Paint plants in our market want to stop stacking filled pails by hand at the end of the line.
We need a palletizing robot arm with a vacuum gripper for the pails.

1. Volume: 600 robots a year.
2. Rated load 180 kg at the tool flange, gripper included. It picks four closed pails at once, each up to 25 kg, standing in a row 340 mm between centres, with flat lids 300 mm across.
3. Reach 3,150 mm from the vertical turning axis to the middle of the tool flange. It must also set pails down with their lids 1.8 m above the robot's floor and the gripper's middle 2.0 m out.
4. Speed 130°/s for slewing and for the arm's joints, 300°/s for turning the pails. It slews half a turn either way; the pails turn at least 270° either way.
5. The pails stay level at all times, also when the power fails.
6. The arm holds its full load with the drives off, and staff can then free one joint at a time.
7. Mechanical stops end slewing and arm motion, even at full speed and load.
8. Mass at most 2,000 kg without the gripper. The base, with its plugs, fits a floor area of 1.4 × 0.9 m.
9. It stands on our existing foundations: eight M24 anchors on a circle of 800 mm, in pairs 15° apart about the diagonals. The tool flange follows ISO 9409-1-160-11-M12.
10. A separate controller cabinet supplies 400 V motor drives (24 A continuous, 60 A for a second), 24 V and a serial link. Air comes at 6 bar.
11. It still knows its position after 12 months switched off.
12. It works indoors in dust and occasional splashes, outside any explosive zone, behind a fence.

The maker has machining, sheet-metal, welding, moulding, painting and assembly shops, and suppliers of castings, forgings, extrusions, gears, drives, electronics and standard parts.

**Design reasoning**

**What the load and reach ask for**

Four pails weigh 100 kg and the gripper about 48 kg, so a normal pick uses 148 of the 180 kg. The rated load pulls with 180 × 9.81 = 1,766 N.

The shoulder stands 300 mm ahead of the turning axis and 815 mm up. A lower arm of 1,280 mm, an upper arm of 1,350 mm and a wrist offset of 260 mm follow. With the arms 20° short of straight they span 2,590 mm, and 300 + 2,590 + 260 gives 3,150 mm.

**Keeping the pails level without a motor**

A powered tilt joint at the wrist would carry 1,766 × 0.26 = 459 N m all day, add a motor and reducer at the arm's tip, and trust the level to a brake. Two parallelograms do it by geometry instead. One tie rod runs from the turning frame to a triangular link at the elbow, a second from there to the wrist. That leaves four driven axes. The rods run outside the arm, on its right, and their pivots need grease.

**Driving the upper arm from the shoulder**

A reducer at the elbow would weigh 57 kg and load the shoulder with another 57 × 9.81 × 1.28 = 716 N m, before its motor. Both reducers therefore sit in the frame's cheeks, face to face on one axis. The left one turns the lower arm; the right one turns a 495 mm crank, which moves the upper arm's tail through a parallel rod.

This linkage weakens as the arms straighten or fold. At 20° the rod's lever is only 495 × sin 20° = 169 mm, and holding 3,400 N m puts 20 kN in it. The controller therefore keeps the arms between 20° and 160° apart.

**A spring instead of a larger shoulder drive**

With 180 kg, the lower arm needs an estimated 6,900 N m to hold at worst. The reducer is rated at 4,900 N m and the motor gives 29 × 192.75 × 0.85 = 4,750 N m. A counterweight 0.6 m behind the shoulder would need about 750 kg to give 4,400 N m, which breaks the mass limit.

Two nested compression springs in a can do the same. At full lean they pull about 15.5 kN on a lever of 0.282 m, or 4,400 N m. The worst holding torque over the range falls to an estimated 3,700 N m. The upper arm's 3,400 N m needs no spring.

**Slewing round a cable sleeve**

Eight cables and hoses pass up the turning axis, so the waist reducer is hollow, with a sleeve of 88 mm bore. Driven directly, the motor would stand 144 mm from the axis. Its side would then be 54 mm out, over the sleeve's seal, which reaches 60 mm. An idler of 90 teeth moves the motor out to 270 mm. Pinion, idler and centre gear have 24, 90 and 120 teeth of module 2; with the reducer's 36.34 the ratio is 182. The pitch line runs at 10 m/s, so the hardened flanks must be ground.

Peak torque is 72 × 181.7 × 0.85 = 11,100 N m. Stretched out and loaded, the robot has about 3,800 kg m² and would reach full speed in about 0.8 s at this torque.

**Stops**

A fixed peg would cost the slewing axis part of its full turn. A pin of 55 mm in the base therefore tips 17° to either side, and a dog under the frame meets it 2° past each half turn. In a runaway the pin bends: 55³/6 × 650 MPa is 18 kN m, and 31° of bending takes 9.7 kJ, the estimated energy at full load and speed. The pin is then renewed.

Lower arm and crank meet polyurethane buffers 56 mm high. These take an estimated 0.6 kJ while drive or brake takes 1.8 kJ. The turning tool has no hard stop, so its hoses depend on the controller.

**Castings for the links**

Base, frame, both arms, crank, parallel rod and wrist housing are sand-cast ductile iron. Weldments could match them, but closed, tapering boxes with bosses inside would need many fitted plates and stress relief, 600 times a year. Casting asks for draft, 3 mm of stock on machined faces, and openings that hold the cores. The frame's walls are 16 mm, the lower arm's 13 mm and the upper arm's 10 mm. Paired bearing seats are bored in line. The link and the motor housings are aluminium A356.

Twelve M16 on a circle of 220 mm join each shoulder reducer to the lower arm or the crank; at 11,700 N m each carries 8.9 kN across. Tapered rollers at the elbow take side load and can be set free of play. Spherical rollers in the parallel rod and wrist tolerate misalignment, and sealed needle bearings carry the tie rods and balancer.

**Turning the pails**

A motor above and a reducer of ratio 81 below share the wrist's vertical axis. Pails and gripper have about 23 kg m²; the rated 340 N m accelerates them from rest at 15 rad/s². Four suction plates of 270 mm hang at 340 mm pitch under a plate stiffened by two box rails. The air hose and valve cable coil in a tray round the gripper's column, which lets the tool turn 300° either way.

**Motors, cables and memory**

The three large axes use the same type of motor. Holding at worst takes 3,700 / (192.75 × 0.85) = 23 N m of its 29. Every motor has a spring-applied brake and a resolver. Four buttons free the brakes one by one on the 24 V supply.

Slewing twists the harness 180° over 1.1 m. The wrist's lines run inside both arms. A 19 Ah cell at 1 mA keeps the turn counts for 19,000 hours.

**Assembly and service**

Motors are built on the bench. The waist reducer goes into the frame, and the base follows from below. Lower arm and crank enter the cheeks together, then come the shoulder reducers, upper arm, parallel rod, wrist, tie rods and balancer, and last the harness, waist motor and gripper.

The frame's waist screws have their heads 77 mm over the base, so the arm lifts off an anchored base. Renewing the waist reducer itself means unanchoring the base, because its other screws are driven from below.

**Check against the brief**

- **Load:** met; 23 of 29 N m at the worst hold. Those 29 N m are an intermittent rating, so the motors' heating in steady work is to be tested, as is the grip on real lids; the 270 mm plates fit the lids of 300 mm.
- **Reach:** met, 3,150 mm. At 2.0 m out the suction lips rise to 2,061 mm, against 1,800.
- **Speeds:** 130°/s is met at the arm's joints; the large motors turn at most 4,180 rpm and are wound for 4,500, and the shoulder reducers turn 21.7 rpm, where their type is usually allowed about 25. Slewing at 130°/s is missed: the hollow reducer then turns 21.7 rpm, and this size is usually limited to about 20. Before release the waist needs a hollow reducer that is allowed this speed, and then a test; a smaller size may carry less torque and have a narrower bore, so its load, the slewing time and the room for the cable sleeve have to be worked out. 300°/s is to be tested: the tool's motor then turns 4,050 rpm, where its 1.5 kW gives only 3.5 of the rated 5 N m.
- **Travel:** met, 180° and 300° either way, against 180° and 270°.
- **Level pails:** met by the linkage, with or without power: its tie rods are as long as the arms, 1,280 and 1,350 mm.
- **Holding and release:** met; a shoulder brake holds 60 × 192.75 = 11,565 N m against 6,900 without the spring, and each brake has its own button. A freed arm joint moves under load or spring, so the arm must be propped first.
- **Stops:** slewing is to be tested, once the rotor's 0.9 kJ and the push of a drive that still runs, up to 11,100 N m, are added to the pin's 9.7 kJ; if it then slips off the dog, it must be thicker. Arm motion is missed: the buffers alone take only a quarter of the arm's energy, and drive or brake must take the rest. Stops that absorb all 2.4 kJ themselves, and about 1 kJ from the motor's rotor (0.011 kg m² at 4,180 rpm), must replace them before release, such as hydraulic dampers; their stroke and the load on the crank's bearing have to be worked out, and may cost the lower arm no more than 5° of its forward lean of 85°, as full reach takes 80°. Just past 20° and 160° apart, the arms also meet each other, on buffers only 16 mm high. By their volume these take about 0.6 × 16/56 = 0.17 kJ each, two at most at once, so they too must give way to stops for full speed and load, which may not act before the arms are within 20° of straight, as full reach takes that. The model still has the polyurethane buffers and the waist reducer limited to about 20 rpm; neither replacement is in it yet.
- **Mass:** met; 1,650 kg is specified, against 2,000. The links' estimates add up to about 1,790 kg, so the first robot must be weighed.
- **Floor area:** met, 1.24 × 0.80 m with plugs, in 1.4 × 0.9 m.
- **Foundation, tool flange and supply:** met; the base has eight holes for M24 on 800 mm, in pairs 15° apart, the flange eleven M12 on 160 mm, and the large motors draw 24 A, or 60 A at peak. The pull on the anchors has to be worked out, and the buyer asked what they bear.
- **Position memory:** met, about 26 months by calculation, against 12.
- **Dust and splashes:** joints and motors are sealed; to be tested.
- **Volume:** not shown; suppliers have to confirm parts for 600 robots a year.

The tightest bearing sits between crank and lower arm: an estimated 59 kN in a hard stop against a static rating of 73.5 kN. Small shrinkage voids may remain in the upper arm, the crank's fork and the balancer's head, so first castings should be sectioned.

design.py (build123d, millimetres) builds the pieces and their assembly, and ends with product, the parts list, where each made piece names the folder of its shop programs. Its other words: bodies: what moves as one, the first standing still; joins: how the copies of a body hold; joints: a tree, each at 0 in the pose drawn; stops: copies that meet at the end of a range; loops: pins that close a linkage; couples: gears, screws, belts and cables; followers: pushed along until they touch; springs: their two ends; cables: drawn only; order: each copy with the way it comes from, and how far; show: about six seconds of the product at work; stands: false if it is held, hung or bolted down; mounted: what a wall, door or bench holds; pushed: stays until it is moved on; yearly: how many are made in a year; spec: the ratings, loads, sizes and flows of such a product; drives: what moves each axis; tools: tool points with their payload; unit: two parts of one bought reducer or screw. Part 1 of 5:

FILE: design.py
"""Four-axis palletizing robot, 180 kg at 3,150 mm, with a vacuum head for pails. +y is the way the arm points, +x its right."""

import math
from bisect import bisect
from collections import defaultdict, namedtuple
from contextlib import contextmanager
from functools import cache

from build123d import *


# Skeleton, as (y, z) in the plane of the arm
SHOULDER = (300, 815)
LOWER_ARM, UPPER_ARM, CRANK = 1280, 1350, 495
WRIST_REACH, WRIST_DROP = 260, 250
REAR_TIE, REAR_TIE_X = (-417, 195), 410  # from the shoulder, and from the elbow; the rod swings past the gear cover and its plugs
FRONT_TIE, FRONT_TIE_X = (325, 290), 165  # from the elbow, and from the wrist pivot
ANCHOR, BALANCER_X = (35, 280), -310  # the balancer's lower pivot, from the shoulder

# Pose and ranges: axis 2 from upright, axis 3 downward from level
POSE = {1: -24, 2: 26, 3: 77, 4: 32}
RANGE = {1: (-180, 180), 2: (-42, 85), 3: (-20, 120), 4: (-300, 300)}

# Shop sizes
STOCK, DRAFT, LEAD_IN, EDGE_BREAK, DRILL_POINT, JIG_POINT = 3, 1.5, 0.8, 0.5, 140, 118
TIGHT, SNUG, CLOSE, PLAY = 0.04, 0.01, 0.02, 0.06  # pressed in a casting, pressed in a bearing, the play of a pilot or a floating ring, and sliding
PITCH = {3: 0.5, 4: 0.7, 5: 0.8, 6: 1, 8: 1.25, 10: 1.5, 12: 1.75, 16: 2, 20: 2.5}
CLEARANCE = {3: 3.4, 4: 4.5, 5: 5.5, 6: 6.6, 8: 9, 10: 11, 12: 13.5, 16: 17.5, 20: 22}
CAP_HEAD = {3: (5.5, 2.5), 4: (7, 3), 5: (8.5, 4), 6: (10, 5), 8: (13, 6), 10: (16, 8), 12: (18, 10), 16: (24, 14), 20: (30, 17)}  # head, key
CORD, GROOVE_WIDTH, GROOVE_DEPTH = 3, 4, 2.4  # O-rings
ZERO_PIN = 8  # with an axis at zero, a two-pin gauge enters a reamed hole on each side of its joint

# Base
BASE_HALF, BASE_TOP, BASE_RELIEF, BASE_RING, BASE_RING_TOP = 385, 85, 4, 552, 201
BOX_HALF, BOX_FRONT, BOX_REAR, BOX_TOP = 400, -490, -750, 228
FLOOR_CIRCLE, FLOOR_SEAT = 800, 45
PANEL, PANEL_Y, PANEL_Z, PANEL_OPENING = (756, 184), -736, 112, (716, 144)
LID, LID_Y, LID_OPENING = (712, 220), -615, (668, 176)
SHEET, FOAM, GASKET, SPACER_D = 4, 3, 2, 10  # foam gaskets are squeezed to their spacers

# Waist
# The heads of the case's screws stand 77 over the base: a torque wrench reaches them, and the arm lifts off an anchored base
WAIST_SEAT, WAIST_FLANGE, FOOT, WAIST_TOP, DECK_UNDER, DECK, DECK_PAD = 195, 290, 330, 365, 388, 445, 450
SKIRT_D, SKIRT_BORE, SKIRT_FOOT, FOOT_RING = 680, 640, 268, 580
OIL_LEVEL, GEAR_ROOF = 408, 426  # the oil stands at mid-tooth, 7 litres over the reducer, under 3 litres of vented air
WAIST_OD, WAIST_PILOT, WAIST_CIRCLE, WAIST_CARRIER, WAIST_CARRIER_CIRCLE = 570, 490, 535, 390, 340
MODULE, PINION_TEETH, IDLER_TEETH, WHEEL_TEETH, BACKLASH = 2, 24, 90, 120, 0.05  # 10 m/s at full speed
IDLER_BEARING, IDLER_SHANK = (25, 52, 20.6), 30
WHEEL_Z, WHEEL_WIDTH, WHEEL_BORE, WHEEL_CIRCLE = 396, 25, 140, 175
WAIST_MOTOR_ANGLE = 216
SLEEVE_D, SLEEVE_BORE, SLEEVE_FOOT, SLEEVE_TOP = 100, 88, 167, 456

# Stop of axis 1: a dog under the front of the frame tips a pin in the rear of the base over, and is stopped 2 degrees past a half turn either way
# In a runaway the pin bends over its post at 18 kN m, and is then renewed: the 9.7 kJ of full load and speed bend it 31 degrees, with its tip still 20 up the dog
STOP_RADIUS, STOP_PIVOT_Z, STOP_PIVOT, STOP_PIN_D, STOP_PIN_LENGTH, STOP_HEEL, STOP_LEAN = 375, 55, (20, 90), 55, 275, 25, 17
STOP_POST, STOP_POST_TOP, DOG_FRONT, DOG_WALL = (330, 94), 150, 410, 26

# Shoulder, as distances from the middle plane
OUTPUT_X, FOOT_X, CHEEK_IN, CASE_X, CHEEK_OUT, COVER_X = 195, 200, 205, 238, 340, 345
CASE_OD, CASE_PILOT, CASE_CIRCLE, CASE_FLANGE, CARRIER_D, CARRIER_CIRCLE, CARRIER_LENGTH = 370, 315, 342, 35, 280, 220, 135
COVER_D, COVER_PILOT, COVER_CIRCLE, COVER_SEAL, COVER_SEAT, COVER_HEIGHT = 452, 380, 422, 393, 14, 50
FOOT_D, RIGHT_FOOT_X = 400, 132
FOOT_SEALS = {"Inner foot ring": 180, "Outer foot ring": 256}  # O-rings on each side of the carrier's screws

# Pivots; bearings as (bore, outside, width)
CRANK_BEARING, ELBOW_BEARING, PIN_BEARING, NEEDLE_BEARING = (110, 170, 28), (60, 95, 23), (50, 90, 28), (35, 55, 37)
CRANK_BEARING_X, CRANK_BEARING_CORE = RIGHT_FOOT_X - CRANK_BEARING[2], CRANK_BEARING[1] - 8
OUTER_SEAL, INNER_SEAL, SEAL_ROOM = (75, 95, 10), (60, 85, 8), 11  # they keep the grease in the tapered bearings
HUB_IN, HUB_X, FORK_IN, FORK_OUT, JOURNAL_D = 66, 115, 120, 180, 80
ELBOW_X = HUB_X - SEAL_ROOM - ELBOW_BEARING[2]
PIN_HEAD, PIN_TIP, SPACER_PLAY = 56, 49, 0.1  # a fork pin is stepped, so that each seat is pressed only over its own length
ROD_EYE_X, ROD_GAP, CRANK_FORK_X, TAIL_X = 45, 48, 90, 115
TIP_X, TIP_BEARING_X, WRIST_GAP, WRIST_X = 85, 78, 89, 136
LINK_IN, LINK_OUT = 205, 295
EYE_OFFSET, STUB_DEPTH, STUB_SCREW_Z, WASHER_D = 25, 14, 43, 74  # a rod eye's middle stands EYE_OFFSET off its boss

# Wrist, as heights from its pivot
WRIST_MOTOR_Z, WRIST_CASE_Z, WRIST_OUTPUT_Z = -120, -185, -222
WRIST_OD, WRIST_PILOT, WRIST_CIRCLE, WRIST_CARRIER, WRIST_CARRIER_CIRCLE = 189, 160, 175, 130, 76
FLANGE_D, TOOL_CIRCLE, TOOL_PILOT = 200, 160, 100  # ISO 9409-1-160-11-M12

# Faced bosses of the castings, as diameters
COVER_BOSS, PLUG_BOSS, FOOT_FACE, FORK_BOSS, HUB_BOSS, TIP_BOSS, EAR_BOSS, WRIST_DRUM = COVER_D + 4, 34, FOOT_D - 4, 92, 118, 122, 84, 210

# Balancer, as depths below its upper pivot
CAN_D, CAN_WALL, HEAD_TOP, CAN_TOP, CAN_FLOOR, CAN_FOOT, CAN_CIRCLE = 220, 5, 46, 62, 695, 720, 193
PISTON_ROD_D, PISTON_ROD, EYE_SHANK, PISTON = 50, 808, 75, 20
TIE_D, TIE_WALL, TIE_NECK = 40, 5, 100
Spring = namedtuple("Spring", "wire outer coils free")
OUTER_SPRING, INNER_SPRING = Spring(19, 168, 12, 615), Spring(14, 118, 16, 600)
SPRING_STEP = 10  # seats the inner spring and centres the outer one
GUIDE_D, GUIDE_FIT, GUIDE_HEIGHT, LINER, WIPER = 82, 0.09, 250, (50, 55, 60), (50, 60, 7)  # the guide carries the rod in two liners, and keeps the inner spring from buckling

# Gripper
COLUMN, BEAM, BEAM_SHEET, CUP_PITCH = 154, (360, 1360), 6, 340
RAIL, RAIL_WALL, RAIL_X = (30, 50, 1340), 3, 157  # a box section under each edge
PLUG_GRIP = 0.2  # interference of the plugs in its ends
# The tray holds the hoses' coil as axis 4 winds and unwinds it: 3.2 m of air hose lie in 2.5 turns of radius 202 at one end of the range, and in 4.2 turns of radius 122 at the other
TRAY_D, TRAY_RIM, TRAY_NECK, TRAY_FLARE, TRAY_SHEET, TRAY_BEND, TRAY_DEBURR, TRAY_POST = 440, 108, 380, 12, 2, 8, 0.3, 70
COIL_RADII, COIL_ANGLES, COIL_PITCH = {"valves": 131, "air": 148}, range(-45, 1126, 45), 17

# Motors: z runs from the flange face to the cap; retainer as (outside, screw circle, screw), circlip as (groove, thickness), wave spring as (width, thickness, waves)
Motor = namedtuple("Motor", "side circle bolt flange pilot seal stator rotor stack joint cap length front rear nose reach key tie tie_at brake brake_length resolver retainer circlip wave lead lead_hole")
LARGE = Motor(180, 200, 12, 18, 114.3, 128, 160, 118, 90, 135, 200, 235, (30, 62, 16), (25, 52, 15), 24, 55, (8, 7), 5, (80, 42), 126, 48, 52, (88, 76, 4), (28.6, 1.5), (4, 0.5, 4), 3.9, 13)
SMALL = Motor(130, 145, 8, 14, 110, 119, 100, 72, 41, 95, 155, 185, (20, 47, 14), (15, 35, 11), 16, 40, (5, 5), 4, (58, 29), 76, 36, 37, (63, 56, 3), (19, 1.2), (3, 0.4, 3), 2.6, 9)
KEY_PLAY = 0.06  # D10 keyways in the hubs

X, Y, Z, ORIGIN = Vector(1, 0, 0), Vector(0, 1, 0), Vector(0, 0, 1), Vector(0, 0, 0)
SIDES = (-1, 1)
CUT = Mode.SUBTRACT


# ---------------------------------------------------------------- Outlines and features


def polar(radius, angle):
    return radius * math.cos(math.radians(angle)), radius * math.sin(math.radians(angle))


def bolt_circle(d, count, centre=ORIGIN, plane=Plane.XY, start=0.5):
    """Evenly spaced points, the first of them start pitches round from the plane's x."""
    spots = [polar(d / 2, (k + start) * 360 / count) for k in range(count)]
    return [Vector(centre) + plane.x_dir * u + plane.y_dir * v for u, v in spots]


def rounded(*corners):
    """A polygon through corners (u, v) or (u, v, radius)."""
    points, edges, ends = [Vector(*c[:2]) for c in corners], [], []
    for k, (corner, p) in enumerate(zip(corners, points)):
        if not any(corner[2:]):
            ends.append((p, p))
            continue
        back, on = (points[k - 1] - p).normalized(), (points[(k + 1) % len(points)] - p).normalized()
        half, radius = math.acos(back.dot(on)) / 2, corner[2]
        ends.append((p + back * (radius / math.tan(half)), p + on * (radius / math.tan(half))))
        edges.append(Edge.make_three_point_arc(ends[-1][0], p + (back + on).normalized() * (radius / math.sin(half) - radius), ends[-1][1]))
    return Face(Wire(edges + [Edge.make_line(ends[k - 1][1], ends[k][0]) for k in range(len(ends))]))


def belt(*wheels):
    """The outline of a belt laid anticlockwise round circles (u, v, radius); a negative radius is a hollow."""
    runs, edges = [], []
    for (u, v, r), (u2, v2, r2) in zip(wheels, wheels[1:] + wheels[:1]):
        heading = math.atan2(v2 - v, u2 - u) - math.asin((r2 - r) / math.hypot(u2 - u, v2 - v))
        out = Vector(math.sin(heading), -math.cos(heading))
        runs.append((Vector(u, v) + out * r, Vector(u2, v2) + out * r2))
    for (a, b), (c, _) in zip(runs, runs[1:] + runs[:1]):
        edges += [Edge.make_line(a, b), Edge.make_tangent_arc(b, b - a, c)]
    return Face(Wire(edges))


def oblong(width, height, radius, u=0, v=0):
    return rounded(*[(u + a * width / 2, v + b * height / 2, radius) for a, b in ((1, -1), (1, 1), (-1, 1), (-1, -1))])


def round_off(solid, plane, levels, radius):
    """Rounds the edges that lie in the given levels over a plane; a negative radius bevels them."""
    rims = [e for e in solid.edges() for level in levels if all(abs(plane.to_local_coords(e @ t).Z - level) < 0.01 for t in (0, 0.5, 1))]
    return solid.fillet(radius, rims) if radius > 0 else solid.chamfer(-radius, None, rims) if radius else solid


def slab(outline, plane, low, high, edge=0):
    """An outline extruded between two levels, with both rims rounded."""
    return round_off(Solid.extrude(plane.offset(low) * outline, plane.z_dir * (high - low)), plane, (low, high), edge)


def pad(outline, plane, root, top, edge=0, draft=DRAFT):
    """An outline extruded with draft from its root, with the top rim rounded."""
    face = plane.offset(root) * outline
    face = face if face.normal_at().dot(plane.z_dir) * (top - root) > 0 else -face
    return round_off(Solid.extrude_taper(face, face.normal_at() * abs(top - root), draft), plane, (top,), edge)


def spun(profile, at=ORIGIN, way=Z):
    """A profile of (radius, height) or (radius, height, fillet) revolved about a line."""
    return Solid.revolve(Plane.XZ * rounded(*profile), 360, Axis.Z).moved(Location(Plane(Vector(at), z_dir=way)))


def boss(at, way, d, height, edge=4, draft=DRAFT):
    """A drafted round boss that rises from a point, d across at its top."""
    return spun([(0, 0), (d / 2 + height * math.tan(math.radians(draft)), 0), (d / 2, height, edge), (0, height)], at, way)


def bar(at, way, d, length):
    return Solid.make_cylinder(d / 2, length, Plane(Vector(at), z_dir=way))


def faired(rows, count):
    """Rows at even steps, on curves that pass through the given ones without overshoot."""
    stations = [r[0] for r in rows]
    rates = [[(q - p) / (b[0] - a[0]) for p, q in zip(a, b)] for a, b in zip(rows, rows[1:])]
    slopes = [rates[0], *([2 * p * q / (p + q) if p * q > 0 else 0 for p, q in zip(a, b)] for a, b in zip(rates, rates[1:])), rates[-1]]
    for i in range(count):
        s = stations[0] + (stations[-1] - stations[0]) * i / (count - 1)
        k = min(bisect(stations, s), len(rows) - 1) - 1
        h = stations[k + 1] - stations[k]
        t = (s - stations[k]) / h
        yield [(1 + 2 * t) * (1 - t) ** 2 * a + t * (1 - t) ** 2 * h * p + t * t * (3 - 2 * t) * b + t * t * (t - 1) * h * q for a, b, p, q in zip(rows[k], rows[k + 1], slopes[k], slopes[k + 1])]


def lofted(rows, along, wall=0, crown=4, count=12):
    """A limb along Y or Z through rows (station, x0, x1, low, high, corner radius), crowned toward its parting line; with wall, the room in it."""
    wires = []
    for station, x0, x1, low, high, radius in faired(rows, count):
        x0, x1, low, high, radius = x0 + wall, x1 - wall, low + wall, high - wall, max(radius - wall, 6)
        fall0, fall1 = (abs(x) * math.tan(math.radians(crown)) for x in (x0, x1))
        corners = [(x0, low + fall0, radius), (0, low), (x1, low + fall1, radius), (x1, high - fall1, radius), (0, high), (x0, high - fall0, radius)]
        plane = Plane.XY.offset(station) if along == Z else Plane.XZ.offset(-station)
        wires.append((plane * rounded(*[c for c in corners if crown or len(c) == 3])).outer_wire())
    return Solid.make_loft(wires)


# Machined features. way points out of the metal, and the points in "at" lie on the finished face.
Cut = namedtuple("Cut", "kind way at d depth inner point", defaults=[0, DRILL_POINT])


def facing(way, at, d, cored=0, stock=STOCK + 1):
    return Cut("face", way, [Vector(p) + way * stock for p in at], d, stock, cored)


def seat(way, at, d, depth, cored=0):
    """A bore that fits, with a lead-in."""
    return Cut("seat", way, at, d, depth, cored)


def bearing_seat(way, at, bearing, depth=0, cored=0):
    """N7, for a pressed outer ring."""
    return seat(way, at, bearing[1] - TIGHT, depth or bearing[2], cored or bearing[1] - 8)


def recess(way, at, d, depth, cored=0):
    return Cut("recess", way, at, d, depth, cored)


def spigot(way, at, d, height, clear):
    """Metal cleared from round a spigot, out to the diameter clear; at is its tip."""
    return Cut("spigot", way, at, clear, height, d)


def rim_break(way, at, d):
    """The square edge that facing leaves round a cast boss, d across, is chamfered."""
    return Cut("bevel", way, at, d + 2, LEAD_IN + 1, d)


def ring_groove(way, at, d):
    return Cut("groove", way, at, d + GROOVE_WIDTH, GROOVE_DEPTH, d - GROOVE_WIDTH)


def drilled(way, at, d, depth, point=DRILL_POINT):
    return Cut("drill", way, at, d, depth, 0, point)


def reamed(way, at, d, depth, run_out=2, point=DRILL_POINT):
    return Cut("ream", way, at, d, depth, run_out, point)


def tapped(way, at, size, depth, pitch=0):
    return Cut("tap", way, at, size, depth, pitch or PITCH[size])


def grease_way(way, at, depth):
    """For a nipple M6"""
    return [tapped(way, [at], 6, 7), drilled(way, [at], 4, depth, JIG_POINT)]


def zero_hole(*at, way=Y):
    return reamed(way, [at], ZERO_PIN, 8, 0.2, JIG_POINT)


def back_face(way, at, d=76):
    """The inner face of a fork's ear, cut through its pin bore."""
    return Cut("fork", way, at, d, 6, PIN_BEARING[0])


def land(way, at, size, opening, depth=STOCK + 1, radius=12):
    """The oblong seat of a cover, round an opening; its first size lies along x."""
    return Cut("land", way, [Vector(at) + way * depth], (*size, radius), depth, opening)


def pilot_hole(cut):
    """The drill under a tapped or reamed hole: its size and depth."""
    return (cut.d - cut.inner, cut.depth + 2 * cut.inner) if cut.kind == "tap" else (cut.d - 0.25, cut.depth + cut.inner) if cut.kind == "ream" else (cut.d, cut.depth)


def cutter(cut):
    """What a feature takes away, below z = 0."""
    if cut.kind == "land":
        return slab(oblong(*cut.d), Plane.XY, -cut.depth, 0)
    r, inner, floor = cut.d / 2, cut.inner / 2, -cut.depth
    if cut.kind in ("drill", "tap", "ream"):
        d, depth = pilot_hole(cut)
        step = [(r, floor), (d / 2, floor)] if d < cut.d else []
        return spun([(0, 1), (r, 1), *step, (d / 2, -depth), (0, -depth - d / 2 / math.tan(math.radians(cut.point / 2)))])
    return spun({
        "seat": [(0, 0.5), (r + LEAD_IN + 0.5, 0.5), (r, -LEAD_IN), (r, floor), (0, floor)],
        "spigot": [(inner - LEAD_IN, 0), (r, 0), (r, floor), (inner, floor), (inner, -LEAD_IN)],
        "bevel": [(inner - LEAD_IN - 0.5, 0.5), (r, 0.5), (r, floor)],
        "groove": [(inner, 0), (r, 0), (r, floor), (inner, floor)],
    }.get(cut.kind, [(0, 0), (r, 0), (r, floor), (0, floor)]))


def machine(cuts):
    """Takes a list of features out of the part that is being built."""
    tools = [(cutter(cut), cut) for cut in cuts]
    add([tool.moved(Location(Plane(Vector(p), x_dir=X if cut.kind == "land" else None, z_dir=cut.way))) for tool, cut in tools for p in cut.at], mode=CUT, clean=False)


def machined(blank, cuts):
    with BuildPart() as piece:
        add(blank)
        machine(cuts)
    return piece.part


def turned(profile, cuts=()):
    """A piece revolved about z from its half section (radius, height)."""
    with BuildPart() as piece:
        with BuildSketch(Plane.XZ):
            Polygon(*profile, align=None)
        revolve(axis=Axis.Z)
        if cuts:
            machine(cuts)
    return piece.part


def ring(bore, outside, length, edge=0.5, z=0):
    """The half section of a ring with broken edges."""
    a, b, top = bore / 2, outside / 2, z + length
    if not edge:
        return [(a, z), (b, z), (b, top), (a, top)]
    return [(a + edge, z), (b - edge, z), (b, z + edge), (b, top - edge), (b - edge, top), (a + edge, top), (a, top - edge), (a, z + edge)]


def motor_seat(m, at, depth, cored):
    return [seat(Z, [at], m.pilot, depth, cored), tapped(Z, bolt_circle(m.circle, 4, at), m.bolt, 15)]  # blind, over the oil


def stub_seat(way, at, d):
    """A stub shaft is centred by its pilot, and a screw through it clamps its collar on the face."""
    return [facing(way, [at], d), seat(way, [at], NEEDLE_BEARING[0], STUB_DEPTH + 1), tapped(way, [Vector(at) - way * (STUB_DEPTH + 1)], 12, 25)]


def fork_bores(y, outside, gap, d):
    """The faces and the pin bores of a fork."""
    cored = PIN_BEARING[0] - 6
    return [cut for s, bore in zip(SIDES, (PIN_HEAD, PIN_TIP))
            for cut in (facing(X * s, [(s * outside, y, 0)], d, cored), seat(X * s, [(s * outside, y, 0)], bore, outside - gap + 5, cored), back_face(X * s, [(s * gap, y, 0)]))]


# ---------------------------------------------------------------- Base

FLOOR_BOLTS = [polar(FLOOR_CIRCLE / 2, 45 + 90 * k + 7.5 * s) for k in range(4) for s in SIDES]
PANEL_SCREWS = [(x, s * 82) for x in (-330, -110, 110, 330) for s in SIDES]
LID_SCREWS = [(x, s * 99) for x in (-334, 0, 334) for s in SIDES]
HARNESS_X, HARNESS_Y, HARNESS_Z, BASE_EARTH = -100, -440, 58, Vector(280, -620, 16)  # the harness passes left of the stop post
TUNNEL_HALF, TUNNEL_FLOOR, TUNNEL_ROOF, TUNNEL_TOP = 150, 22, 108, 126
WAIST_DRAIN, DRAIN_PORT = Vector(63, 0, SLEEVE_FOOT), Vector(BOX_HALF - 16, -560, 40)  # a hose leads the oil from under the reducer to a plug in the box's side
PIVOT_MOUTH = Vector(0, -STOP_RADIUS - STOP_POST[1] / 2, STOP_PIVOT_Z)
PIVOT_KEEPER = PIVOT_MOUTH + Z * STOP_PIVOT[0]  # a washer keeps the stop's pivot in its blind hole; both are reached through the connector box
FRONT_PAD_Y, FRONT_PAD_TOP = 345, 100
# The harness through the waist: each cable's diameter and its place in the sleeve
LANES = {"motor 1": (12, -14, -22), "motor 2": (12, -28, -10), "motor 3": (12, 28, -10), "motor 4": (10, -8, 12), "brakes": (7, -12, 1), "serial": (7, -28, 6), "valves": (10, 0, 28), "air": (16, 18, 27)}


def base_outline(inset=0):
    half = BASE_HALF - inset
    return rounded((half, -520 + 2.5 * inset, 20), (half, 330 - inset, 150 - inset), (0, 425 - inset, 600), (-half, 330 - inset, 150 - inset), (-half, -520 + 2.5 * inset, 20))


def stop_pocket():
    """The V in which the stop pin leans to either side; dirt falls through it."""
    slope, half = math.tan(math.radians(STOP_LEAN)), STOP_PIN_D / 2 / math.cos(math.radians(STOP_LEAN))
    heel, top = half + STOP_HEEL * slope, STOP_POST_TOP + 10 - STOP_PIVOT_Z
    side = [(heel, TUNNEL_FLOOR - 1 - STOP_PIVOT_Z), (heel, STOP_HEEL), (half + top * slope, top)]
    outline = rounded(*side, *[(-u, *rest) for u, *rest in side[::-1]]).moved(Pos(0, STOP_PIVOT_Z))
    return slab(outline, Plane.XZ, STOP_RADIUS - STOP_PIN_D / 2 - 1, STOP_RADIUS + STOP_PIN_D / 2 + 1)


def base_casting():
    wall, rim = 16, BASE_RING / 2
    with BuildPart() as base:
        add(pad(base_outline(), Plane.XY, BASE_RELIEF, BASE_TOP - 8, 20, 4))
        add(spun([(0, 60), (356, 60), (356, 76), (rim, 134, 50), (rim - 3, BASE_RING_TOP, 8), (0, BASE_RING_TOP)]))
        for pair in zip(FLOOR_BOLTS[::2], FLOOR_BOLTS[1::2]):
            add(pad(belt(*[(*p, 43) for p in pair]), Plane.XY, 50, BASE_TOP, 6, 5))
        add(pad(oblong(2 * TUNNEL_HALF + 70, 300, 40, 0, -370), Plane.XY, 60, TUNNEL_TOP, 24, 12))  # cable tunnel
        add(pad(oblong(100, 110, 18, 0, FRONT_PAD_Y), Plane.XY, 60, FRONT_PAD_TOP, 6, 10))
        add(slab(rounded((rim - 12, 80), (FRONT_PAD_Y, 80), (FRONT_PAD_Y, FRONT_PAD_TOP - 2), (rim - 12, 156)), Plane.YZ, -40, 40, 4))  # ramp from the pad to the ring
        add([boss((105, FRONT_PAD_Y, 70), Z, 30, 20, 3, 12), boss((rim + 46, 0, 84), Z, 22, 26, 3, 12)])
        add(slab(oblong(110, 50, 6, 0, 33), Plane.XZ, -411, -392))  # a pad to stand on in the mill
        add(slab(rounded((BOX_HALF, BASE_RELIEF), (BOX_HALF - 4, BOX_TOP - 2, 32), (4 - BOX_HALF, BOX_TOP - 2, 32), (-BOX_HALF, BASE_RELIEF)), Plane.XZ, -BOX_FRONT, -BOX_REAR, 5))
        add(pad(oblong(*LID, 14, 0, LID_Y), Plane.XY, BOX_TOP - 10, BOX_TOP + STOCK))
        for s in SIDES:  # lifting lugs
            add(slab(belt((-500, 70, 10), (-385, 70, 10), (-450, 205, 36), (-500, 205, 10)), Plane.YZ, s * 352 - 13, s * 352 + 13, 5))
            add(bar((s * 352 - 20, -450, 205), X, 34, 40), mode=CUT)
            add(bar((s * 352, -450, 238), Z, 60, 10), mode=CUT)  # a flat to stand on in the mill
        # The hollow underside, with bosses round the floor bolts and four ribs
        with BuildPart(mode=CUT):
            add(pad(base_outline(22), Plane.XY, 0, BASE_TOP - 8 - wall, 8, 4))
            add(spun([(0, 50), (332, 50), (332, 68), (rim - 20, 122, 50), (rim - 24, SLEEVE_FOOT, 20), (0, SLEEVE_FOOT)]))
            for pair in zip(FLOOR_BOLTS[::2], FLOOR_BOLTS[1::2]):
                add(slab(belt(*[(*p, 47) for p in pair]), Plane.XY, -1, 90), mode=CUT)
            for k in range(4):
                add(slab(rounded((250, 25, 30), (485, 25), (485, SLEEVE_FOOT + 8), (195, SLEEVE_FOOT + 8)), Plane.XZ, -7, 7).rotate(Axis.Z, 45 + 90 * k), mode=CUT)
        add([boss((*p, 20), -Z, 70, 20 + STOCK, 2) for p in FLOOR_BOLTS])
        add([spun([(0, -5), (12, -5), (12, FLOOR_SEAT + STOCK), (27, FLOOR_SEAT + STOCK), (29, 100), (0, 100)], (*p, 0)) for p in FLOOR_BOLTS], mode=CUT)
        add(spun([(0, 90), (SLEEVE_D / 2 - STOCK, 90), (SLEEVE_D / 2 - STOCK, WAIST_SEAT + STOCK), (WAIST_CARRIER / 2 - STOCK, WAIST_SEAT + STOCK), (WAIST_CARRIER / 2 - STOCK, 260), (0, 260)]), mode=CUT)
        add(slab(oblong(2 * (BOX_HALF - wall), 190, 22, 0, 111), Plane.XZ, wall - BOX_FRONT, -PANEL_Y - 18, 8), mode=CUT)
        add(slab(rounded((-520, TUNNEL_FLOOR), (-220, TUNNEL_FLOOR), (-220, TUNNEL_ROOF), (-520, TUNNEL_ROOF)), Plane.YZ, -TUNNEL_HALF, TUNNEL_HALF), mode=CUT)
        # The stop post: a beam across the tunnel, and under it a stub for the pivot
        add(slab(oblong(*STOP_POST, 14, 0, -STOP_RADIUS), Plane.XY, TUNNEL_ROOF + 4, STOP_POST_TOP, 5))
        add(pad(oblong(124, STOP_POST[1], 10, 0, -STOP_RADIUS), Plane.XY, TUNNEL_ROOF + 4, TUNNEL_FLOOR, 5, 0))
        add(boss(PIVOT_MOUTH + Y * (STOP_POST[1] - 2), Y, 2 * STOP_PIVOT[0], 14))
        add(stop_pocket(), mode=CUT)
        add(slab(oblong(*PANEL_OPENING, 20, 0, PANEL_Z), Plane.XZ, 700, 760), mode=CUT)
        add(slab(oblong(PANEL[0] + 7, PANEL[1] + 7, 27, 0, PANEL_Z), Plane.XZ, STOCK - PANEL_Y, 760), mode=CUT)
        add(slab(oblong(*LID_OPENING, 20, 0, LID_Y), Plane.XY, 190, 240), mode=CUT)
    return base.part


BASE_CUTS = [
    facing(-Z, [(*p, 0) for p in FLOOR_BOLTS], 76),
    recess(-Z, [(*p, 0) for p in FLOOR_BOLTS], 30, FLOOR_SEAT + STOCK + 1, 24),
    recess(Z, [(*p, FLOOR_SEAT + STOCK + 1) for p in FLOOR_BOLTS], 50, STOCK + 1, 24),
    seat(Z, [(0, 0, BASE_RING_TOP)], WAIST_CARRIER, BASE_RING_TOP - WAIST_SEAT, SLEEVE_D - 6),
    seat(Z, [(0, 0, WAIST_SEAT)], SLEEVE_D, 30, SLEEVE_D - 6),
    drilled(Z, bolt_circle(WAIST_CARRIER_CIRCLE, 16, (0, 0, WAIST_SEAT)), CLEARANCE[16], 30),
    recess(-Z, bolt_circle(WAIST_CARRIER_CIRCLE, 16, (0, 0, SLEEVE_FOOT - 1)), 28, 3),
    land(Z, (0, LID_Y, BOX_TOP), (LID[0] + 4, LID[1] + 4), LID_OPENING),
    tapped(Z, [(x, LID_Y + y, BOX_TOP) for x, y in LID_SCREWS], 6, 12),
    land(-Y, (0, PANEL_Y, PANEL_Z), (PANEL[0] + 4, PANEL[1] + 4), PANEL_OPENING, radius=26),
    tapped(-Y, [(x, PANEL_Y, PANEL_Z + z) for x, z in PANEL_SCREWS], 6, 12),
]
BASE_HOLES = [
    drilled(Z, [(HARNESS_X, HARNESS_Y, TUNNEL_TOP)], CLEARANCE[8], 20), tapped(Z, [BASE_EARTH], 4, 14),
    reamed(-Y, [PIVOT_MOUTH], STOP_PIVOT[0], STOP_PIVOT[1] + 0.5, 0.2, JIG_POINT), tapped(-Y, [PIVOT_KEEPER], 8, 22),
    tapped(-Z, [WAIST_DRAIN], 10, 10, 1), drilled(-Z, [WAIST_DRAIN], 8, 32, JIG_POINT), tapped(X, [DRAIN_PORT + X * 16], 10, 19, 1),
    tapped(Z, [(s * 20, FRONT_PAD_Y + 25, FRONT_PAD_TOP) for s in SIDES], 6, 12), zero_hole(BASE_RING / 2 - 2, 0, 180, way=X),
]


def make_base():
    return machined(base_casting(), BASE_CUTS + BASE_HOLES)


# ---------------------------------------------------------------- Turning frame

MOTOR_RADIUS, IDLER_RADIUS, IDLER_GAP = 270, MODULE * (IDLER_TEETH + WHEEL_TEETH) / 2, MODULE * (IDLER_TEETH + PINION_TEETH) / 2
IDLER_ANGLE = WAIST_MOTOR_ANGLE + math.degrees(math.acos((MOTOR_RADIUS**2 + IDLER_RADIUS**2 - IDLER_GAP**2) / (2 * MOTOR_RADIUS * IDLER_RADIUS)))
WAIST_MOTOR, IDLER_AT = Vector(*polar(MOTOR_RADIUS, WAIST_MOTOR_ANGLE), DECK_PAD), polar(IDLER_RADIUS, IDLER_ANGLE)
TIE_FOOT = (SHOULDER[0] + REAR_TIE[0], SHOULDER[1] + REAR_TIE[1])
BALANCER_FOOT = (SHOULDER[0] + ANCHOR[0], SHOULDER[1] + ANCHOR[1])
DECK_HALF, FORK_LIFT_Y, FORK_LIFT_Z = 430, (-144, 124), 415
HATCH, HATCH_AT, HATCH_OPENING = (120, 234), Vector(-273, 15, 585), (84, 198)
HATCH_SCREWS = [(s * 51, z) for s in SIDES for z in (-104, 0, 104)]
CORE_HOLE, CORE_HOLE_AT = (130, 48), (293, 452)
CABLE_WAY, CABLE_WAY_D, FRAME_WALL, CHEEK_PLUG, CHEEK_PAD = (110, 530), 50, 16, (-CHEEK_OUT, 165, 547), (363, 535)
CHEEK_RIBS = [((466, 620), (410, 424)), ((105, 645), (105, 585)), ((362, 496), (240, 496))]
CHEEK_BOSSES, HATCH_SIDE_HOLE = [(382, 404), (32, 672)], (-339, 30, 614)
BATTERY_AT, BATTERY_SCREWS = Vector(-CHEEK_IN - FRAME_WALL, *CORE_HOLE_AT), [(s * 42, 0) for s in SIDES]  # behind the left core plug
DECK_CLAMPS = [(-358, -33, 90), (185, -20, 90), (0, 200, 0)]  # x, y, angle
STOP_BLOCK_X, STOP_BLOCK_TOP = 116, 570
BUFFER, BUFFER_PLATE, OVERRUN = (44, 54, 16), 4, 2  # a buffer is met OVERRUN degrees past the range
END_BUFFER = 56  # gives 28, or 7 degrees: 0.6 kJ in the pad, while drive or brake takes 1.8 kJ
STOP_X, STOP_HALF, STOP_DROP = 172, 30, 233  # the end stops of axes 2 and 3 under the shoulder
ROD_RELIEF_D, ROD_RELIEF_LENGTH, ROD_RELIEF_DIP = 84, 200, 17  # the balancer's rod dips into the left cheek as the front buffer gives
WAIST_FILLER, LEVEL_HOLE = Vector(0, -155, DECK), 14  # oil goes in under the breather until it runs out of the level hole
WAIST_LEVEL = Vector(0, -362, OIL_LEVEL + LEVEL_HOLE / 2)
DOG_HOLES_Z = 318
IDLER_ROOM, PINION_ROOM = (MODULE * IDLER_TEETH + 18, WAIST_TOP + 2), (108, 376)  # diameter and floor


def dog_outline(foot, top, wall=0, radius=0):
    """The stop dog's flanks lean as the stop pin does, so that they bear along it."""
    lean = math.radians(STOP_LEAN)
    back = (STOP_PIN_D / 2 + wall) / math.cos(lean) + STOP_RADIUS * math.tan(math.radians(OVERRUN))
    flank = [((z - STOP_PIVOT_Z) * math.tan(lean) - back, z, radius) for z in (foot, top)]
    return rounded(*flank, *[(-x, *rest) for x, *rest in flank[::-1]])


def skirt_hollow():
    """The dry room between the foot and the skirt, less the walls round the gears and the level hole"""
    foot, skirt, roof = FOOT_RING / 2, SKIRT_BORE / 2, DECK_UNDER + FRAME_WALL
    with BuildPart() as hollow:
        add(spun([(foot, FOOT - 10), (skirt, FOOT - 10), (skirt, roof - 8), (skirt - 8, roof), (foot - 10, roof), (foot - 18, roof - 8), (foot, WAIST_TOP)]))
        for (x, y), (d, floor) in ((IDLER_AT, IDLER_ROOM), ((WAIST_MOTOR.X, WAIST_MOTOR.Y), PINION_ROOM)):
            add(bar((x, y, floor - FRAME_WALL), Z, d + 2 * FRAME_WALL, DECK - floor), mode=CUT)
        add(bar(WAIST_LEVEL, Y, LEVEL_HOLE + 2 * FRAME_WALL, -WAIST_LEVEL.Y), mode=CUT)
    return hollow.part


def frame_casting():
    y, z = SHOULDER
    cheek = rounded((35, 392, 44), (35, z + 240, 238), (565, z + 240, 238), (565, 730, 300), (432, 368, 50), (230, 368, 50))
    bracket = belt((*TIE_FOOT, 54), (80, 590, 30), (270, 960, 88))
    with BuildPart() as frame:
        add(spun([(0, FOOT - STOCK), (SKIRT_BORE / 2, FOOT - STOCK), (SKIRT_BORE / 2, SKIRT_FOOT), (SKIRT_D / 2 - 5, SKIRT_FOOT), (SKIRT_D / 2, SKIRT_FOOT + 8), (SKIRT_D / 2 + 2, 400), (0, 400)]))
        scallop = Solid.make_sphere(20, angle1=0).fuse(bar(ORIGIN, -Z, 40, 90)).moved(Pos(0, 0, 350))
        add([scallop.moved(place) for place in PolarLocations(353, 28, 180 / 28).local_locations], mode=CUT)
        add(slab(rounded((DECK_HALF, -185, 30), (DECK_HALF, 165, 30), (280, 250, 30), (-280, 250, 30), (-DECK_HALF, 165, 30), (-DECK_HALF, -185, 30), (0, -470, 540)), Plane.XY, DECK_UNDER, DECK, 8))
        for s in SIDES:  # the deck's wings are hollow underneath
            add(pad(belt(*[(s * x, y, 9) for x, y in ((366, -108), (398, -108), (398, 92), (366, 92))][::s]), Plane.XY, DECK_UNDER - 1, DECK - 20, -3, 3), mode=CUT)
        add(slab(rounded((200, 372), (424, 372, 26), (463, 478, 6), (446, 478, 6), (424, 420, 20), (330, 420, 40), (270, 442), (200, 442)), Plane.YZ, -240, 240))  # front trough
        add(slab(dog_outline(SKIRT_FOOT, DECK_UNDER - 3), Plane.XZ, -DOG_FRONT, -SKIRT_BORE / 2 - 4))
        add(slab(dog_outline(SKIRT_FOOT + 44, DECK_UNDER - 20, DOG_WALL, 6), Plane.XZ, -DOG_FRONT, -SKIRT_D / 2 - 6), mode=CUT)
        for s in SIDES:
            add(round_off(round_off(slab(cheek, Plane.YZ, s * CHEEK_IN, s * CHEEK_OUT), Plane.YZ, [s * CHEEK_OUT], 40), Plane.YZ, [s * CHEEK_IN], 14))
            add(boss((s * 300, y, z), X * s, COVER_BOSS, COVER_X + STOCK - 300, 0))
            add(slab(rounded((400, 410), (434, 410), (497, STOP_BLOCK_TOP + STOCK, 8), (428, STOP_BLOCK_TOP + STOCK, 8)), Plane.YZ, s * (STOP_BLOCK_X - 27), s * (STOP_BLOCK_X + 27), 5))
            add(slab(rounded((412, 410), (431, 410), (484, 555, 4), (464, 555, 4)), Plane.YZ, s * STOP_BLOCK_X, s * 230))
            add(slab(oblong(2 * STOP_HALF, BUFFER[1] + 4, 3, y, z - STOP_DROP - 2), Plane.YZ, s * (STOP_X - 24), s * 215))
        add(bar((BALANCER_X, *BALANCER_FOOT), Vector(0, *polar(1, -ROD_RELIEF_DIP)), ROD_RELIEF_D, ROD_RELIEF_LENGTH), mode=CUT)
        with BuildPart():
            add(slab(bracket, Plane.YZ, CHEEK_IN + 8, CHEEK_OUT - 3, 7))
            add(slab(rounded((190, 130), (190, -200), (292, -200)), Plane.XY, 500, 1100), mode=CUT)
        for pocket in (belt((-58, 1024, 14), (32, 944, 12), (110, 1024, 10)), belt((-108, 950, 10), (16, 700, 8), (16, 892, 12))):
            add(slab(pocket, Plane.YZ, 200, CHEEK_OUT - 20, 6), mode=CUT)
        add(boss((300, *TIE_FOOT), X, 84, REAR_TIE_X - EYE_OFFSET + STOCK - 300, 0, 6))
        add(boss((255, *TIE_FOOT), X, 50, 55, 12, 4), mode=CUT)
        add(slab(belt((*BALANCER_FOOT, 42), (250, 1036, 12), (420, 1010, 12), (432, 1062, 14)), Plane.YZ, -268, -220, 8))
        add(bar((-244, BALANCER_FOOT[0], BALANCER_FOOT[1] + 38), Z, 90, 10), mode=CUT)  # a flat to stand on in the mill
        add(boss((-250, *BALANCER_FOOT), -X, 72, -BALANCER_X - EYE_OFFSET + STOCK - 250, 0))
        add(pad(oblong(42, 76, 10, *CHEEK_PAD), Plane.YZ, 2 - CHEEK_OUT, -CHEEK_OUT - 6, 3, 8))
        add([pad(belt((*a, 12), (*b, 12)), Plane.YZ, 9 - CHEEK_OUT, -CHEEK_OUT - 4, 3, 15) for a, b in CHEEK_RIBS])
        add([boss((9 - CHEEK_OUT, *p), -X, 18, 13, 3, 10) for p in CHEEK_BOSSES])
        add(slab(oblong(131, 278, 12, HATCH_AT.X, 569), Plane.XZ, -110, -HATCH_AT.Y - 3, 4))
        add(slab(oblong(*HATCH, 14, HATCH_AT.X, HATCH_AT.Z), Plane.XZ, -30, STOCK - HATCH_AT.Y))
        # Gear rooms with bevelled corners, and hollow cheeks
        add(spun([(0, FOOT - 10), (WAIST_PILOT / 2 - STOCK, FOOT - 10), (WAIST_PILOT / 2 - STOCK, GEAR_ROOF - 6), (WAIST_PILOT / 2 - STOCK - 6, GEAR_ROOF), (54, GEAR_ROOF), (54, 470), (0, 470)]), mode=CUT)
        add([skirt_hollow(), boss((*IDLER_AT, IDLER_ROOM[1]), Z, IDLER_ROOM[0], GEAR_ROOF - IDLER_ROOM[1], 0)], mode=CUT)
        add(spun([(54, 430), (82, 430), (78, DECK_PAD + STOCK), (54, DECK_PAD + STOCK)]))
        add(pad(oblong(186, 186, 24, WAIST_MOTOR.X, WAIST_MOTOR.Y), Plane.XY, 432, DECK_PAD + STOCK))
        add(boss((*IDLER_AT, 424), Z, 56, DECK_PAD + STOCK - 424, 0))
        add(bar(WAIST_MOTOR + Z * 10, -Z, PINION_ROOM[0], DECK_PAD + 10 - PINION_ROOM[1]), mode=CUT)
        for s in SIDES:
            add(spun([(0, 200), (CASE_PILOT / 2 - STOCK, 200), (CASE_PILOT / 2 - STOCK, CASE_X + STOCK), (210, CASE_X + STOCK), (218, CASE_X + 11), (218, 306), (210, 314), (COVER_PILOT / 2 - STOCK, 314),
                      (COVER_PILOT / 2 - STOCK, 360), (0, 360)], (0, y, z), X * s), mode=CUT)
            hollow = belt((72, 476, 13), (140, 398, -62), (230, 428, 12), (400, 408, 14), (514, 690, 12), (y, z, -234), (71, 706, 12))
            add(slab(hollow, Plane.YZ, s * (CHEEK_IN + FRAME_WALL), s * (CHEEK_OUT - FRAME_WALL), -6), mode=CUT)
            add(slab(core_hole(*CORE_HOLE, *CORE_HOLE_AT), Plane.YZ, s * 300, s * 350), mode=CUT)
            add(slab(oblong(50, 56, 16, s * 292, 885), Plane.XZ, -590, -536, -4), mode=CUT)  # calibration pockets
        add(slab(oblong(*HATCH_OPENING, 12, HATCH_AT.X, HATCH_AT.Z), Plane.XZ, -70, 0), mode=CUT)
        add(bar((-195, *CABLE_WAY), -X, CABLE_WAY_D, 45), mode=CUT)
    return frame.part


def core_hole(length, width, u=0, v=0):
    return belt(*[(u + s * (length - width) / 2, v, width / 2) for s in SIDES])


def cheek_cuts(s):
    way, outer, inner = X * s, (s * COVER_X, *SHOULDER), (s * CASE_X, *SHOULDER)
    return [
        facing(way, [outer], COVER_D + 10, COVER_PILOT - 6), rim_break(way, [outer], COVER_BOSS), seat(way, [outer], COVER_PILOT, 33, COVER_PILOT - 6), ring_groove(way, [outer], COVER_SEAL),
        recess(way, [Vector(inner) + way * 4], CASE_OD + 4, 4, CASE_PILOT - 6), seat(way, [inner], CASE_PILOT, 35, CASE_PILOT - 6),
        tapped(way, bolt_circle(COVER_CIRCLE, 16, outer, Plane.YZ), 10, 20), tapped(way, bolt_circle(CASE_CIRCLE, 16, inner, Plane.YZ), 12, 24),
    ]


FRAME_CUTS = [
    facing(-Z, [(0, 0, FOOT)], FOOT_RING + 8, WAIST_PILOT - 6), seat(-Z, [(0, 0, FOOT)], WAIST_PILOT, 37, WAIST_PILOT - 6), tapped(-Z, bolt_circle(WAIST_CIRCLE, 16, (0, 0, FOOT)), 12, 24),
    *cheek_cuts(1), *stub_seat(X, (REAR_TIE_X - EYE_OFFSET, *TIE_FOOT), 92),
    *cheek_cuts(-1), *stub_seat(-X, (BALANCER_X + EYE_OFFSET, *BALANCER_FOOT), 76),
    facing(Z, [(0, 0, DECK_PAD)], 164, 108), seat(Z, [(0, 0, DECK_PAD)], SLEEVE_D + 20, 12, 108),
    facing(Z, [WAIST_MOTOR], 248, 108), *motor_seat(LARGE, WAIST_MOTOR, 8, 108),
    facing(Z, [(*IDLER_AT, DECK_PAD)], 62), seat(Z, [(*IDLER_AT, DECK_PAD)], IDLER_SHANK, 28),
]
FRAME_HATCH_CUTS = [land(-Y, HATCH_AT, (HATCH[0] + 4, HATCH[1] + 4), HATCH_OPENING), tapped(-Y, [HATCH_AT + (x, 0, z) for x, z in HATCH_SCREWS], 6, 12)]
FRAME_BUFFERS = [((s * STOP_X, SHOULDER[0] + way * STOP_HALF, SHOULDER[1] - STOP_DROP), Y * way) for s in SIDES for way in SIDES]
FRAME_HOLES = [
    *[tapped(X * s, [(s * DECK_HALF, y, FORK_LIFT_Z) for y in FORK_LIFT_Y], 20, 30) for s in SIDES],  # for fork-lift pockets
    *[tapped(X * s, [(s * DECK_HALF, -10, FORK_LIFT_Z)], 8, 14) for s in SIDES],
    *[tapped(p.normalized(), [p + Z * DOG_HOLES_Z], 12, 26) for p in bolt_circle(SKIRT_D + 2, 28, start=0) if p.normalized() != Y],  # for further dogs, with which a cell narrows axis 1
    *[tapped(way, [point], 8, 16) for point, way in FRAME_BUFFERS],
    tapped(Z, [WAIST_FILLER + Z], 20, 26, 1.5), tapped(-Y, [WAIST_LEVEL - Y], 20, 15, 1.5), drilled(-Y, [WAIST_LEVEL], LEVEL_HOLE, 124, JIG_POINT),
    tapped(-X, [BATTERY_AT + Y * u for u, _ in BATTERY_SCREWS], 4, 9),
    zero_hole(SKIRT_D / 2, 0, SKIRT_FOOT + 18, way=X), *[zero_hole(s * 240, 565, SHOULDER[1]) for s in SIDES],
    tapped(Z, [(x, y, DECK) for x, y, _ in DECK_CLAMPS], 6, 11),
    tapped(-X, [CHEEK_PLUG], 20, 22), tapped(-X, [HATCH_SIDE_HOLE], 12, 12), tapped(-X, [(-CHEEK_OUT - 6, CHEEK_PAD[0], CHEEK_PAD[1] + s * 22) for s in SIDES], 6, 11),
]


def make_frame():
    return machined(frame_casting(), FRAME_CUTS + FRAME_HATCH_CUTS + FRAME_HOLES)


OIL_PLUGS = [(*polar(168, angle), 42) for angle in (-90, 90, 157.5)]  # drain, filler and level


def gear_cover_casting():
    with BuildPart() as cover:
        add(spun([(54, 18), (135, 18, 40), (178, 6, 4), (180, -8), (COVER_PILOT / 2 + STOCK, -8), (COVER_PILOT / 2 + STOCK + 1, -STOCK), (COVER_D / 2, -STOCK), (COVER_D / 2 - 2, 25, 10),
                  (135, 42, 10), (124, COVER_HEIGHT + STOCK), (55, COVER_HEIGHT + STOCK)]))
        add([boss((x, y, 20), Z, PLUG_BOSS, z - 20 + STOCK, 2, 8) for x, y, z in OIL_PLUGS])
        add([pad(belt((x, y, 15), (1.22 * x, 1.22 * y, 13)), Plane.XY, 20, z - 5, 3, 10) for x, y, z in OIL_PLUGS])  # ribs out to the rim
    return cover.part

GEAR_COVER_CUTS = [
    spigot(-Z, [(0, 0, -8)], COVER_PILOT - CLOSE, 8, COVER_D + 6), rim_break(-Z, [ORIGIN], COVER_D),
    facing(Z, [(0, 0, COVER_HEIGHT)], 262, 108), *motor_seat(LARGE, (0, 0, COVER_HEIGHT), 34, 108),
    recess(Z, bolt_circle(COVER_CIRCLE + 6, 16, (0, 0, 32)), 28, 32 - COVER_SEAT), drilled(Z, bolt_circle(COVER_CIRCLE, 16, (0, 0, COVER_SEAT)), CLEARANCE[10], 15),
    facing(Z, OIL_PLUGS, 40), rim_break(Z, OIL_PLUGS, PLUG_BOSS), tapped(Z, OIL_PLUGS, 20, 40, 1.5),
]


def make_gear_cover():
    return machined(gear_cover_casting(), GEAR_COVER_CUTS)


# ---------------------------------------------------------------- Lower arm, crank and parallel rod

LOWER_ARM_ROWS = [(0, -184, 126, -84, 100, 24), (130, -184, 130, -68, 172, 36), (300, -168, 134, -58, 192, 56), (600, -156, 136, -50, 174, 60),
                  (900, -160, 150, -56, 132, 52), (1100, -172, 172, -63, 98, 36), (LOWER_ARM, -173, 173, -70, 70, 22)]
LOWER_ARM_WALL, HAND_HOLE_Z = 13, 620
FORK_ROOT, FORK_FLOOR = 1140, 20  # a floor under the fork closes the box against twist
CABLE_NOTCH, CABLE_NOTCH_FRONT = 84, 20  # the notch in the arm's back runs on into that floor
LOWER_ARM_CLAMP = Vector(0, 136, HAND_HOLE_Z)
ARM_PAD_HOLE, SEAM = Vector(-22, -61, 907), (5, 2)
ARM_BUFFERS = [(58, -64, ARM_PAD_HOLE.Z), (-85, -72, 1075), (85, -72, 1075)]


def foot_disc(s):
    """The dished disc that is bolted to a shoulder reducer."""
    return spun([(75, 160), (166, 160, 8), (172, 140, 5), (FOOT_D / 2, 140, 10), (FOOT_FACE / 2, FOOT_X + STOCK), (75, FOOT_X + STOCK)], way=X * s)


def stop_lugs(axis, s):
    """Two lugs on the rim of a foot, which meet the frame's buffers"""
    face, tip = STOP_HALF + END_BUFFER, -STOP_DROP - 23
    return [slab(rounded((way * face, -155), (way * face, tip, 5), (way * (face + 30), tip, 18), (way * (face + 68), -100)), Plane.YZ, s * (STOP_X - 24), s * (STOP_X + 24)).rotate(Axis.X, end + way * OVERRUN)
            for way, end in zip(SIDES, RANGE[axis])]


def foot_cuts(s):
    return [facing(X * s, [(s * FOOT_X, 0, 0)], FOOT_D + 4, 150), seat(X * s, [(s * FOOT_X, 0, 0)], CARRIER_D, FOOT_X - OUTPUT_X, 150),
            *[ring_groove(X * s, [(s * OUTPUT_X, 0, 0)], d) for d in FOOT_SEALS.values()]]


def foot_holes(s):
    return tapped(X * s, bolt_circle(CARRIER_CIRCLE, 12, (s * OUTPUT_X, 0, 0), Plane.YZ), 16, 40)


def lower_arm_body():
    """With the seam that the parting leaves down its front and back."""
    (width, height), wires = SEAM, []
    for z, _, _, back, front, _ in faired(LOWER_ARM_ROWS, 12):
        side = [(width / 2, back - height + 0.5), (width, back + height), (width, front - height), (width / 2, front + height - 0.5)]
        wires.append((Plane.XY.offset(z) * rounded((0, back - height), *side, (0, front + height), *[(-x, y) for x, y in side[::-1]])).outer_wire())
    return lofted(LOWER_ARM_ROWS, Z).fuse(Solid.make_loft(wires))


def lower_arm_casting():
    haunch, ceiling = 1040, FORK_ROOT - FORK_FLOOR
    with BuildPart() as arm:
        add(lower_arm_body())
        add(pad(oblong(100, 50, 10, 12, ARM_PAD_HOLE.Z), Plane.XZ, 46, -ARM_PAD_HOLE.Y, 3, 8))
        add(boss((0, -20, HAND_HOLE_Z), -Y, 150, 34, 6, 20))
        add([pad(oblong(56, 66, 12, x, z), Plane.XZ, 40, -y, 4, 5) for x, y, z in ARM_BUFFERS])
        add(pad(oblong(56, 60, 12, 30, 290), Plane.YZ, -160, -198, 4, 5))  # calibration lug
        with BuildPart(mode=CUT) as hollow:
            add(lofted(LOWER_ARM_ROWS, Z, LOWER_ARM_WALL))
            add(slab(rounded((-60, 120), (50, 120), (200, 190), (200, haunch), (FORK_IN, ceiling, 20), (-FORK_IN, ceiling, 20), (-200, haunch), (-200, 260)), Plane.XZ, -250, 250), mode=Mode.INTERSECT)
            fillet(hollow.edges().filter_by_position(Axis.Z, haunch, FORK_ROOT), 6)
        add(slab(rounded((-138, -50), (76, -50), (76, 205, 90), (-138, 205, 34)), Plane.XZ, -250, 250), mode=CUT)  # arch between the feet
        add(bar((-130, 0, 0), -X, 350, 80), mode=CUT)
        add(slab(oblong(2 * FORK_IN + 4, 300, 40, 0, FORK_ROOT + 150), Plane.XZ, -250, 250), mode=CUT)  # fork
        add(slab(oblong(CABLE_NOTCH, 200, 30, 0, 1115), Plane.XZ, 20, 100), mode=CUT)  # cable notch
        add(slab(oblong(CABLE_NOTCH, 200, 27, 0, CABLE_NOTCH_FRONT - 100), Plane.XY, 1050, 1200), mode=CUT)
        add(bar((0, 0, HAND_HOLE_Z), -Y, 124, 80), mode=CUT)
        add([foot_disc(-1), *stop_lugs(2, -1), boss(LOWER_ARM_CLAMP + Y * 29, -Y, 36, 29, 3, 8)])
        add(boss((74, 0, 0), X, 216, RIGHT_FOOT_X + STOCK - 74, 3))
        for s in SIDES:
            add(boss((s * FORK_IN, 0, LOWER_ARM), X * s, 134, 56, 10))
            add(boss((s * 160, 0, LOWER_ARM), X * s, 108, FORK_OUT + STOCK - 160, 2))
        add([bar((60, 0, 0), X, CRANK_BEARING_CORE, 90), bar((-200, 0, LOWER_ARM), X, JOURNAL_D - 6, 400)], mode=CUT)
    return arm.part


LOWER_ARM_CUTS = [
    *foot_cuts(-1),
    facing(X, [(RIGHT_FOOT_X, 0, 0)], 222, CRANK_BEARING_CORE), seat(X, [(RIGHT_FOOT_X, 0, 0)], CRANK_BEARING[1] + CLOSE, CRANK_BEARING[2] + 2, CRANK_BEARING_CORE),  # the outer ring floats
    *[cut for s in SIDES for cut in (facing(X * s, [(s * FORK_OUT, 0, LOWER_ARM)], 114, 74), seat(X * s, [(s * FORK_OUT, 0, LOWER_ARM)], JOURNAL_D, 62, 74))],
]
LOWER_ARM_HOLES = [foot_holes(-1), tapped(-Y, ARM_BUFFERS, 8, 16), tapped(-Y, [ARM_PAD_HOLE], 6, 10), tapped(-Y, [LOWER_ARM_CLAMP], 6, 11), zero_hole(-STOP_X, FOOT_D / 2, 0)]


def make_lower_arm():
    return machined(lower_arm_casting(), LOWER_ARM_CUTS + LOWER_ARM_HOLES)


CRANK_ROWS = [(-CRANK, -84, 84, -54, 54, 14), (-400, -84, 88, -72, 50, 20), (-300, -66, 122, -104, 28, 26), (-200, -20, 176, -140, -10, 28), (-125, 6, 190, -146, -46, 26)]
CRANK_WALLS = (15, 15, 15, 26, 26)  # at each row: they thicken toward the foot
# A blend spreads the limb's root along the rim of the foot; rows of x and three circles (y, z, radius)
CRANK_BLEND = [(100, (-175, -45, 15), (-220, -35, 20), (-150, -120, 15)), (126, (-178, -28, 20), (-220, -25, 25), (-120, -128, 20)), (140, (-178, -2, 28), (-220, -28, 34), (-94, -134, 28)),
               (152, (-175, 6, 33), (-214, -28, 34), (-90, -134, 30)), (180, (-165, -5, 26), (-170, -40, 22), (-105, -125, 22))]
CRANK_DISH = 284  # across its mouth, on the foot's inner side
CRANK_BUFFER = Plane((72, -300, 26), x_dir=X, z_dir=(0, *polar(1, 72)))  # meets the lower arm when the arms fold too far


def fork_slot(y, gap, reach):
    """The slot of a fork, from beyond its pin to reach, with a boss on each inner face."""
    with BuildPart() as slot:
        add(slab(oblong(2 * gap + 6, 2 * abs(reach), 14, 0, y), Plane.XY, -200, 200))
        add([boss((s * (gap + 8), y, 0), X * -s, 68, 8 + STOCK, 2) for s in SIDES], mode=CUT)
    return slot.part


def crank_casting():
    room = [(y, x0 + wall, x1 - wall, low + wall, high - wall, radius - CRANK_WALLS[0]) for (y, x0, x1, low, high, radius), wall in zip(CRANK_ROWS, CRANK_WALLS)]
    with BuildPart() as crank:
        add(lofted(CRANK_ROWS, Y, crown=0, count=8))
        with BuildPart():
            add(Solid.make_loft([(Plane.YZ.offset(x) * belt(*circles)).outer_wire() for x, *circles in CRANK_BLEND]))
            add(boss((90, 0, 0), X, CRANK_DISH, 40, 0), mode=CUT)
        add([boss((0, -CRANK, 0), X * s, 116, CRANK_FORK_X - 3, 9) for s in SIDES])
        add([boss((0, -CRANK, 0), X * s, FORK_BOSS, CRANK_FORK_X + STOCK, 0) for s in SIDES])
        add(pad(oblong(BUFFER[0] + 2, BUFFER[1] + 4, 8), CRANK_BUFFER, -10, 4))
        add(slab(oblong(120, BUFFER[1] + 10, 8), CRANK_BUFFER, 0, 20), mode=CUT)
        with BuildPart(mode=CUT):
            add(lofted(room, Y, crown=0, count=8))
            add(slab(oblong(260, 264, 10, 0, -272), Plane.XY, -200, 200), mode=Mode.INTERSECT)
        add(fork_slot(-CRANK, ROD_GAP, 115), mode=CUT)
        add(slab(rounded((-400, -24), (-230, 22), (-230, 80), (-400, 80)), Plane.YZ, -ROD_EYE_X, ROD_EYE_X), mode=CUT)  # room for the parallel rod
        add(slab(core_hole(80, 44, 75, -96), Plane.XZ, 110, 160), mode=CUT)
        add(spun([(0, 146), (50, 146), (50, 140), (FOOT_D / 2, 140, 10), (FOOT_FACE / 2, FOOT_X + STOCK), (78, FOOT_X + STOCK), (74, 165, 10), (0, 165)], way=X))
        add(spun([(88, 130), (90, 160, 8), (138, 160, 8), (CRANK_DISH / 2, 130)], way=X), mode=CUT)
        add(spun([(30, CRANK_BEARING_X), (58, CRANK_BEARING_X), (58, 129), (61, 129), (62, 150), (30, 150)], way=X))  # trunnion
        add(bar((100, 0, 0), X, 76, 80), mode=CUT)
        add(slab(oblong(70, 70, 14, 0, 200), Plane.YZ, 146, 194, 6))  # calibration lug
        add(stop_lugs(3, 1))
        add(bar((-100, -CRANK, 0), X, PIN_BEARING[0] - 6, 200), mode=CUT)
    return crank.part


def lock_screw_hole(x, y, radius, way=-Y):
    return tapped(way, [Vector(x, y, 0) + way * radius], 10, radius - 20)


CRANK_CUTS = [*foot_cuts(1), foot_holes(1), spigot(-X, [(CRANK_BEARING_X, 0, 0)], CRANK_BEARING[0] + SNUG, CRANK_BEARING[2], 130), *fork_bores(-CRANK, CRANK_FORK_X, ROD_GAP, 98),
              rim_break(X, [(FOOT_X, 0, 0)], FOOT_FACE), *[rim_break(X * s, [(s * CRANK_FORK_X, -CRANK, 0)], FORK_BOSS) for s in SIDES]]
CRANK_HOLES = [lock_screw_hole(66, -CRANK, 59), tapped(CRANK_BUFFER.z_dir, [CRANK_BUFFER.origin], 8, 22), zero_hole(STOP_X, FOOT_D / 2, 0)]


def make_crank():
    return machined(crank_casting(), CRANK_CUTS + CRANK_HOLES)


ROD_ROWS = [(40, -38, 38, -40, 40, 16), (200, -38, 38, -44, 44, 20), (640, -40, 40, -50, 50, 22), (1080, -38, 38, -44, 44, 20), (LOWER_ARM - 40, -38, 38, -40, 40, 16)]


def parallel_rod_casting():
    with BuildPart() as rod:
        add(lofted(ROD_ROWS, Z, count=7))
        for s in SIDES:
            add([boss((0, 0, z), X * s, 120, ROD_EYE_X + STOCK, 8) for z in (0, LOWER_ARM)])
            add(pad(belt((0, 130, 22), (0, LOWER_ARM - 130, 22)), Plane.YZ, s * 44, s * 14, 8, 14), mode=CUT)
        add([bar((-60, 0, z), X, PIN_BEARING[1] - 8, 120) for z in (0, LOWER_ARM)], mode=CUT)
    return rod.part


PARALLEL_ROD_CUTS = [*[facing(X * s, [(s * ROD_EYE_X, 0, z) for z in (0, LOWER_ARM)], 126, 82) for s in SIDES],
                     bearing_seat(X, [(ROD_EYE_X, 0, z) for z in (0, LOWER_ARM)], PIN_BEARING, ROD_EYE_X + PIN_BEARING[2] / 2),
                     recess(-X, [(-ROD_EYE_X, 0, z) for z in (0, LOWER_ARM)], PIN_BEARING[1], 14, 82)]
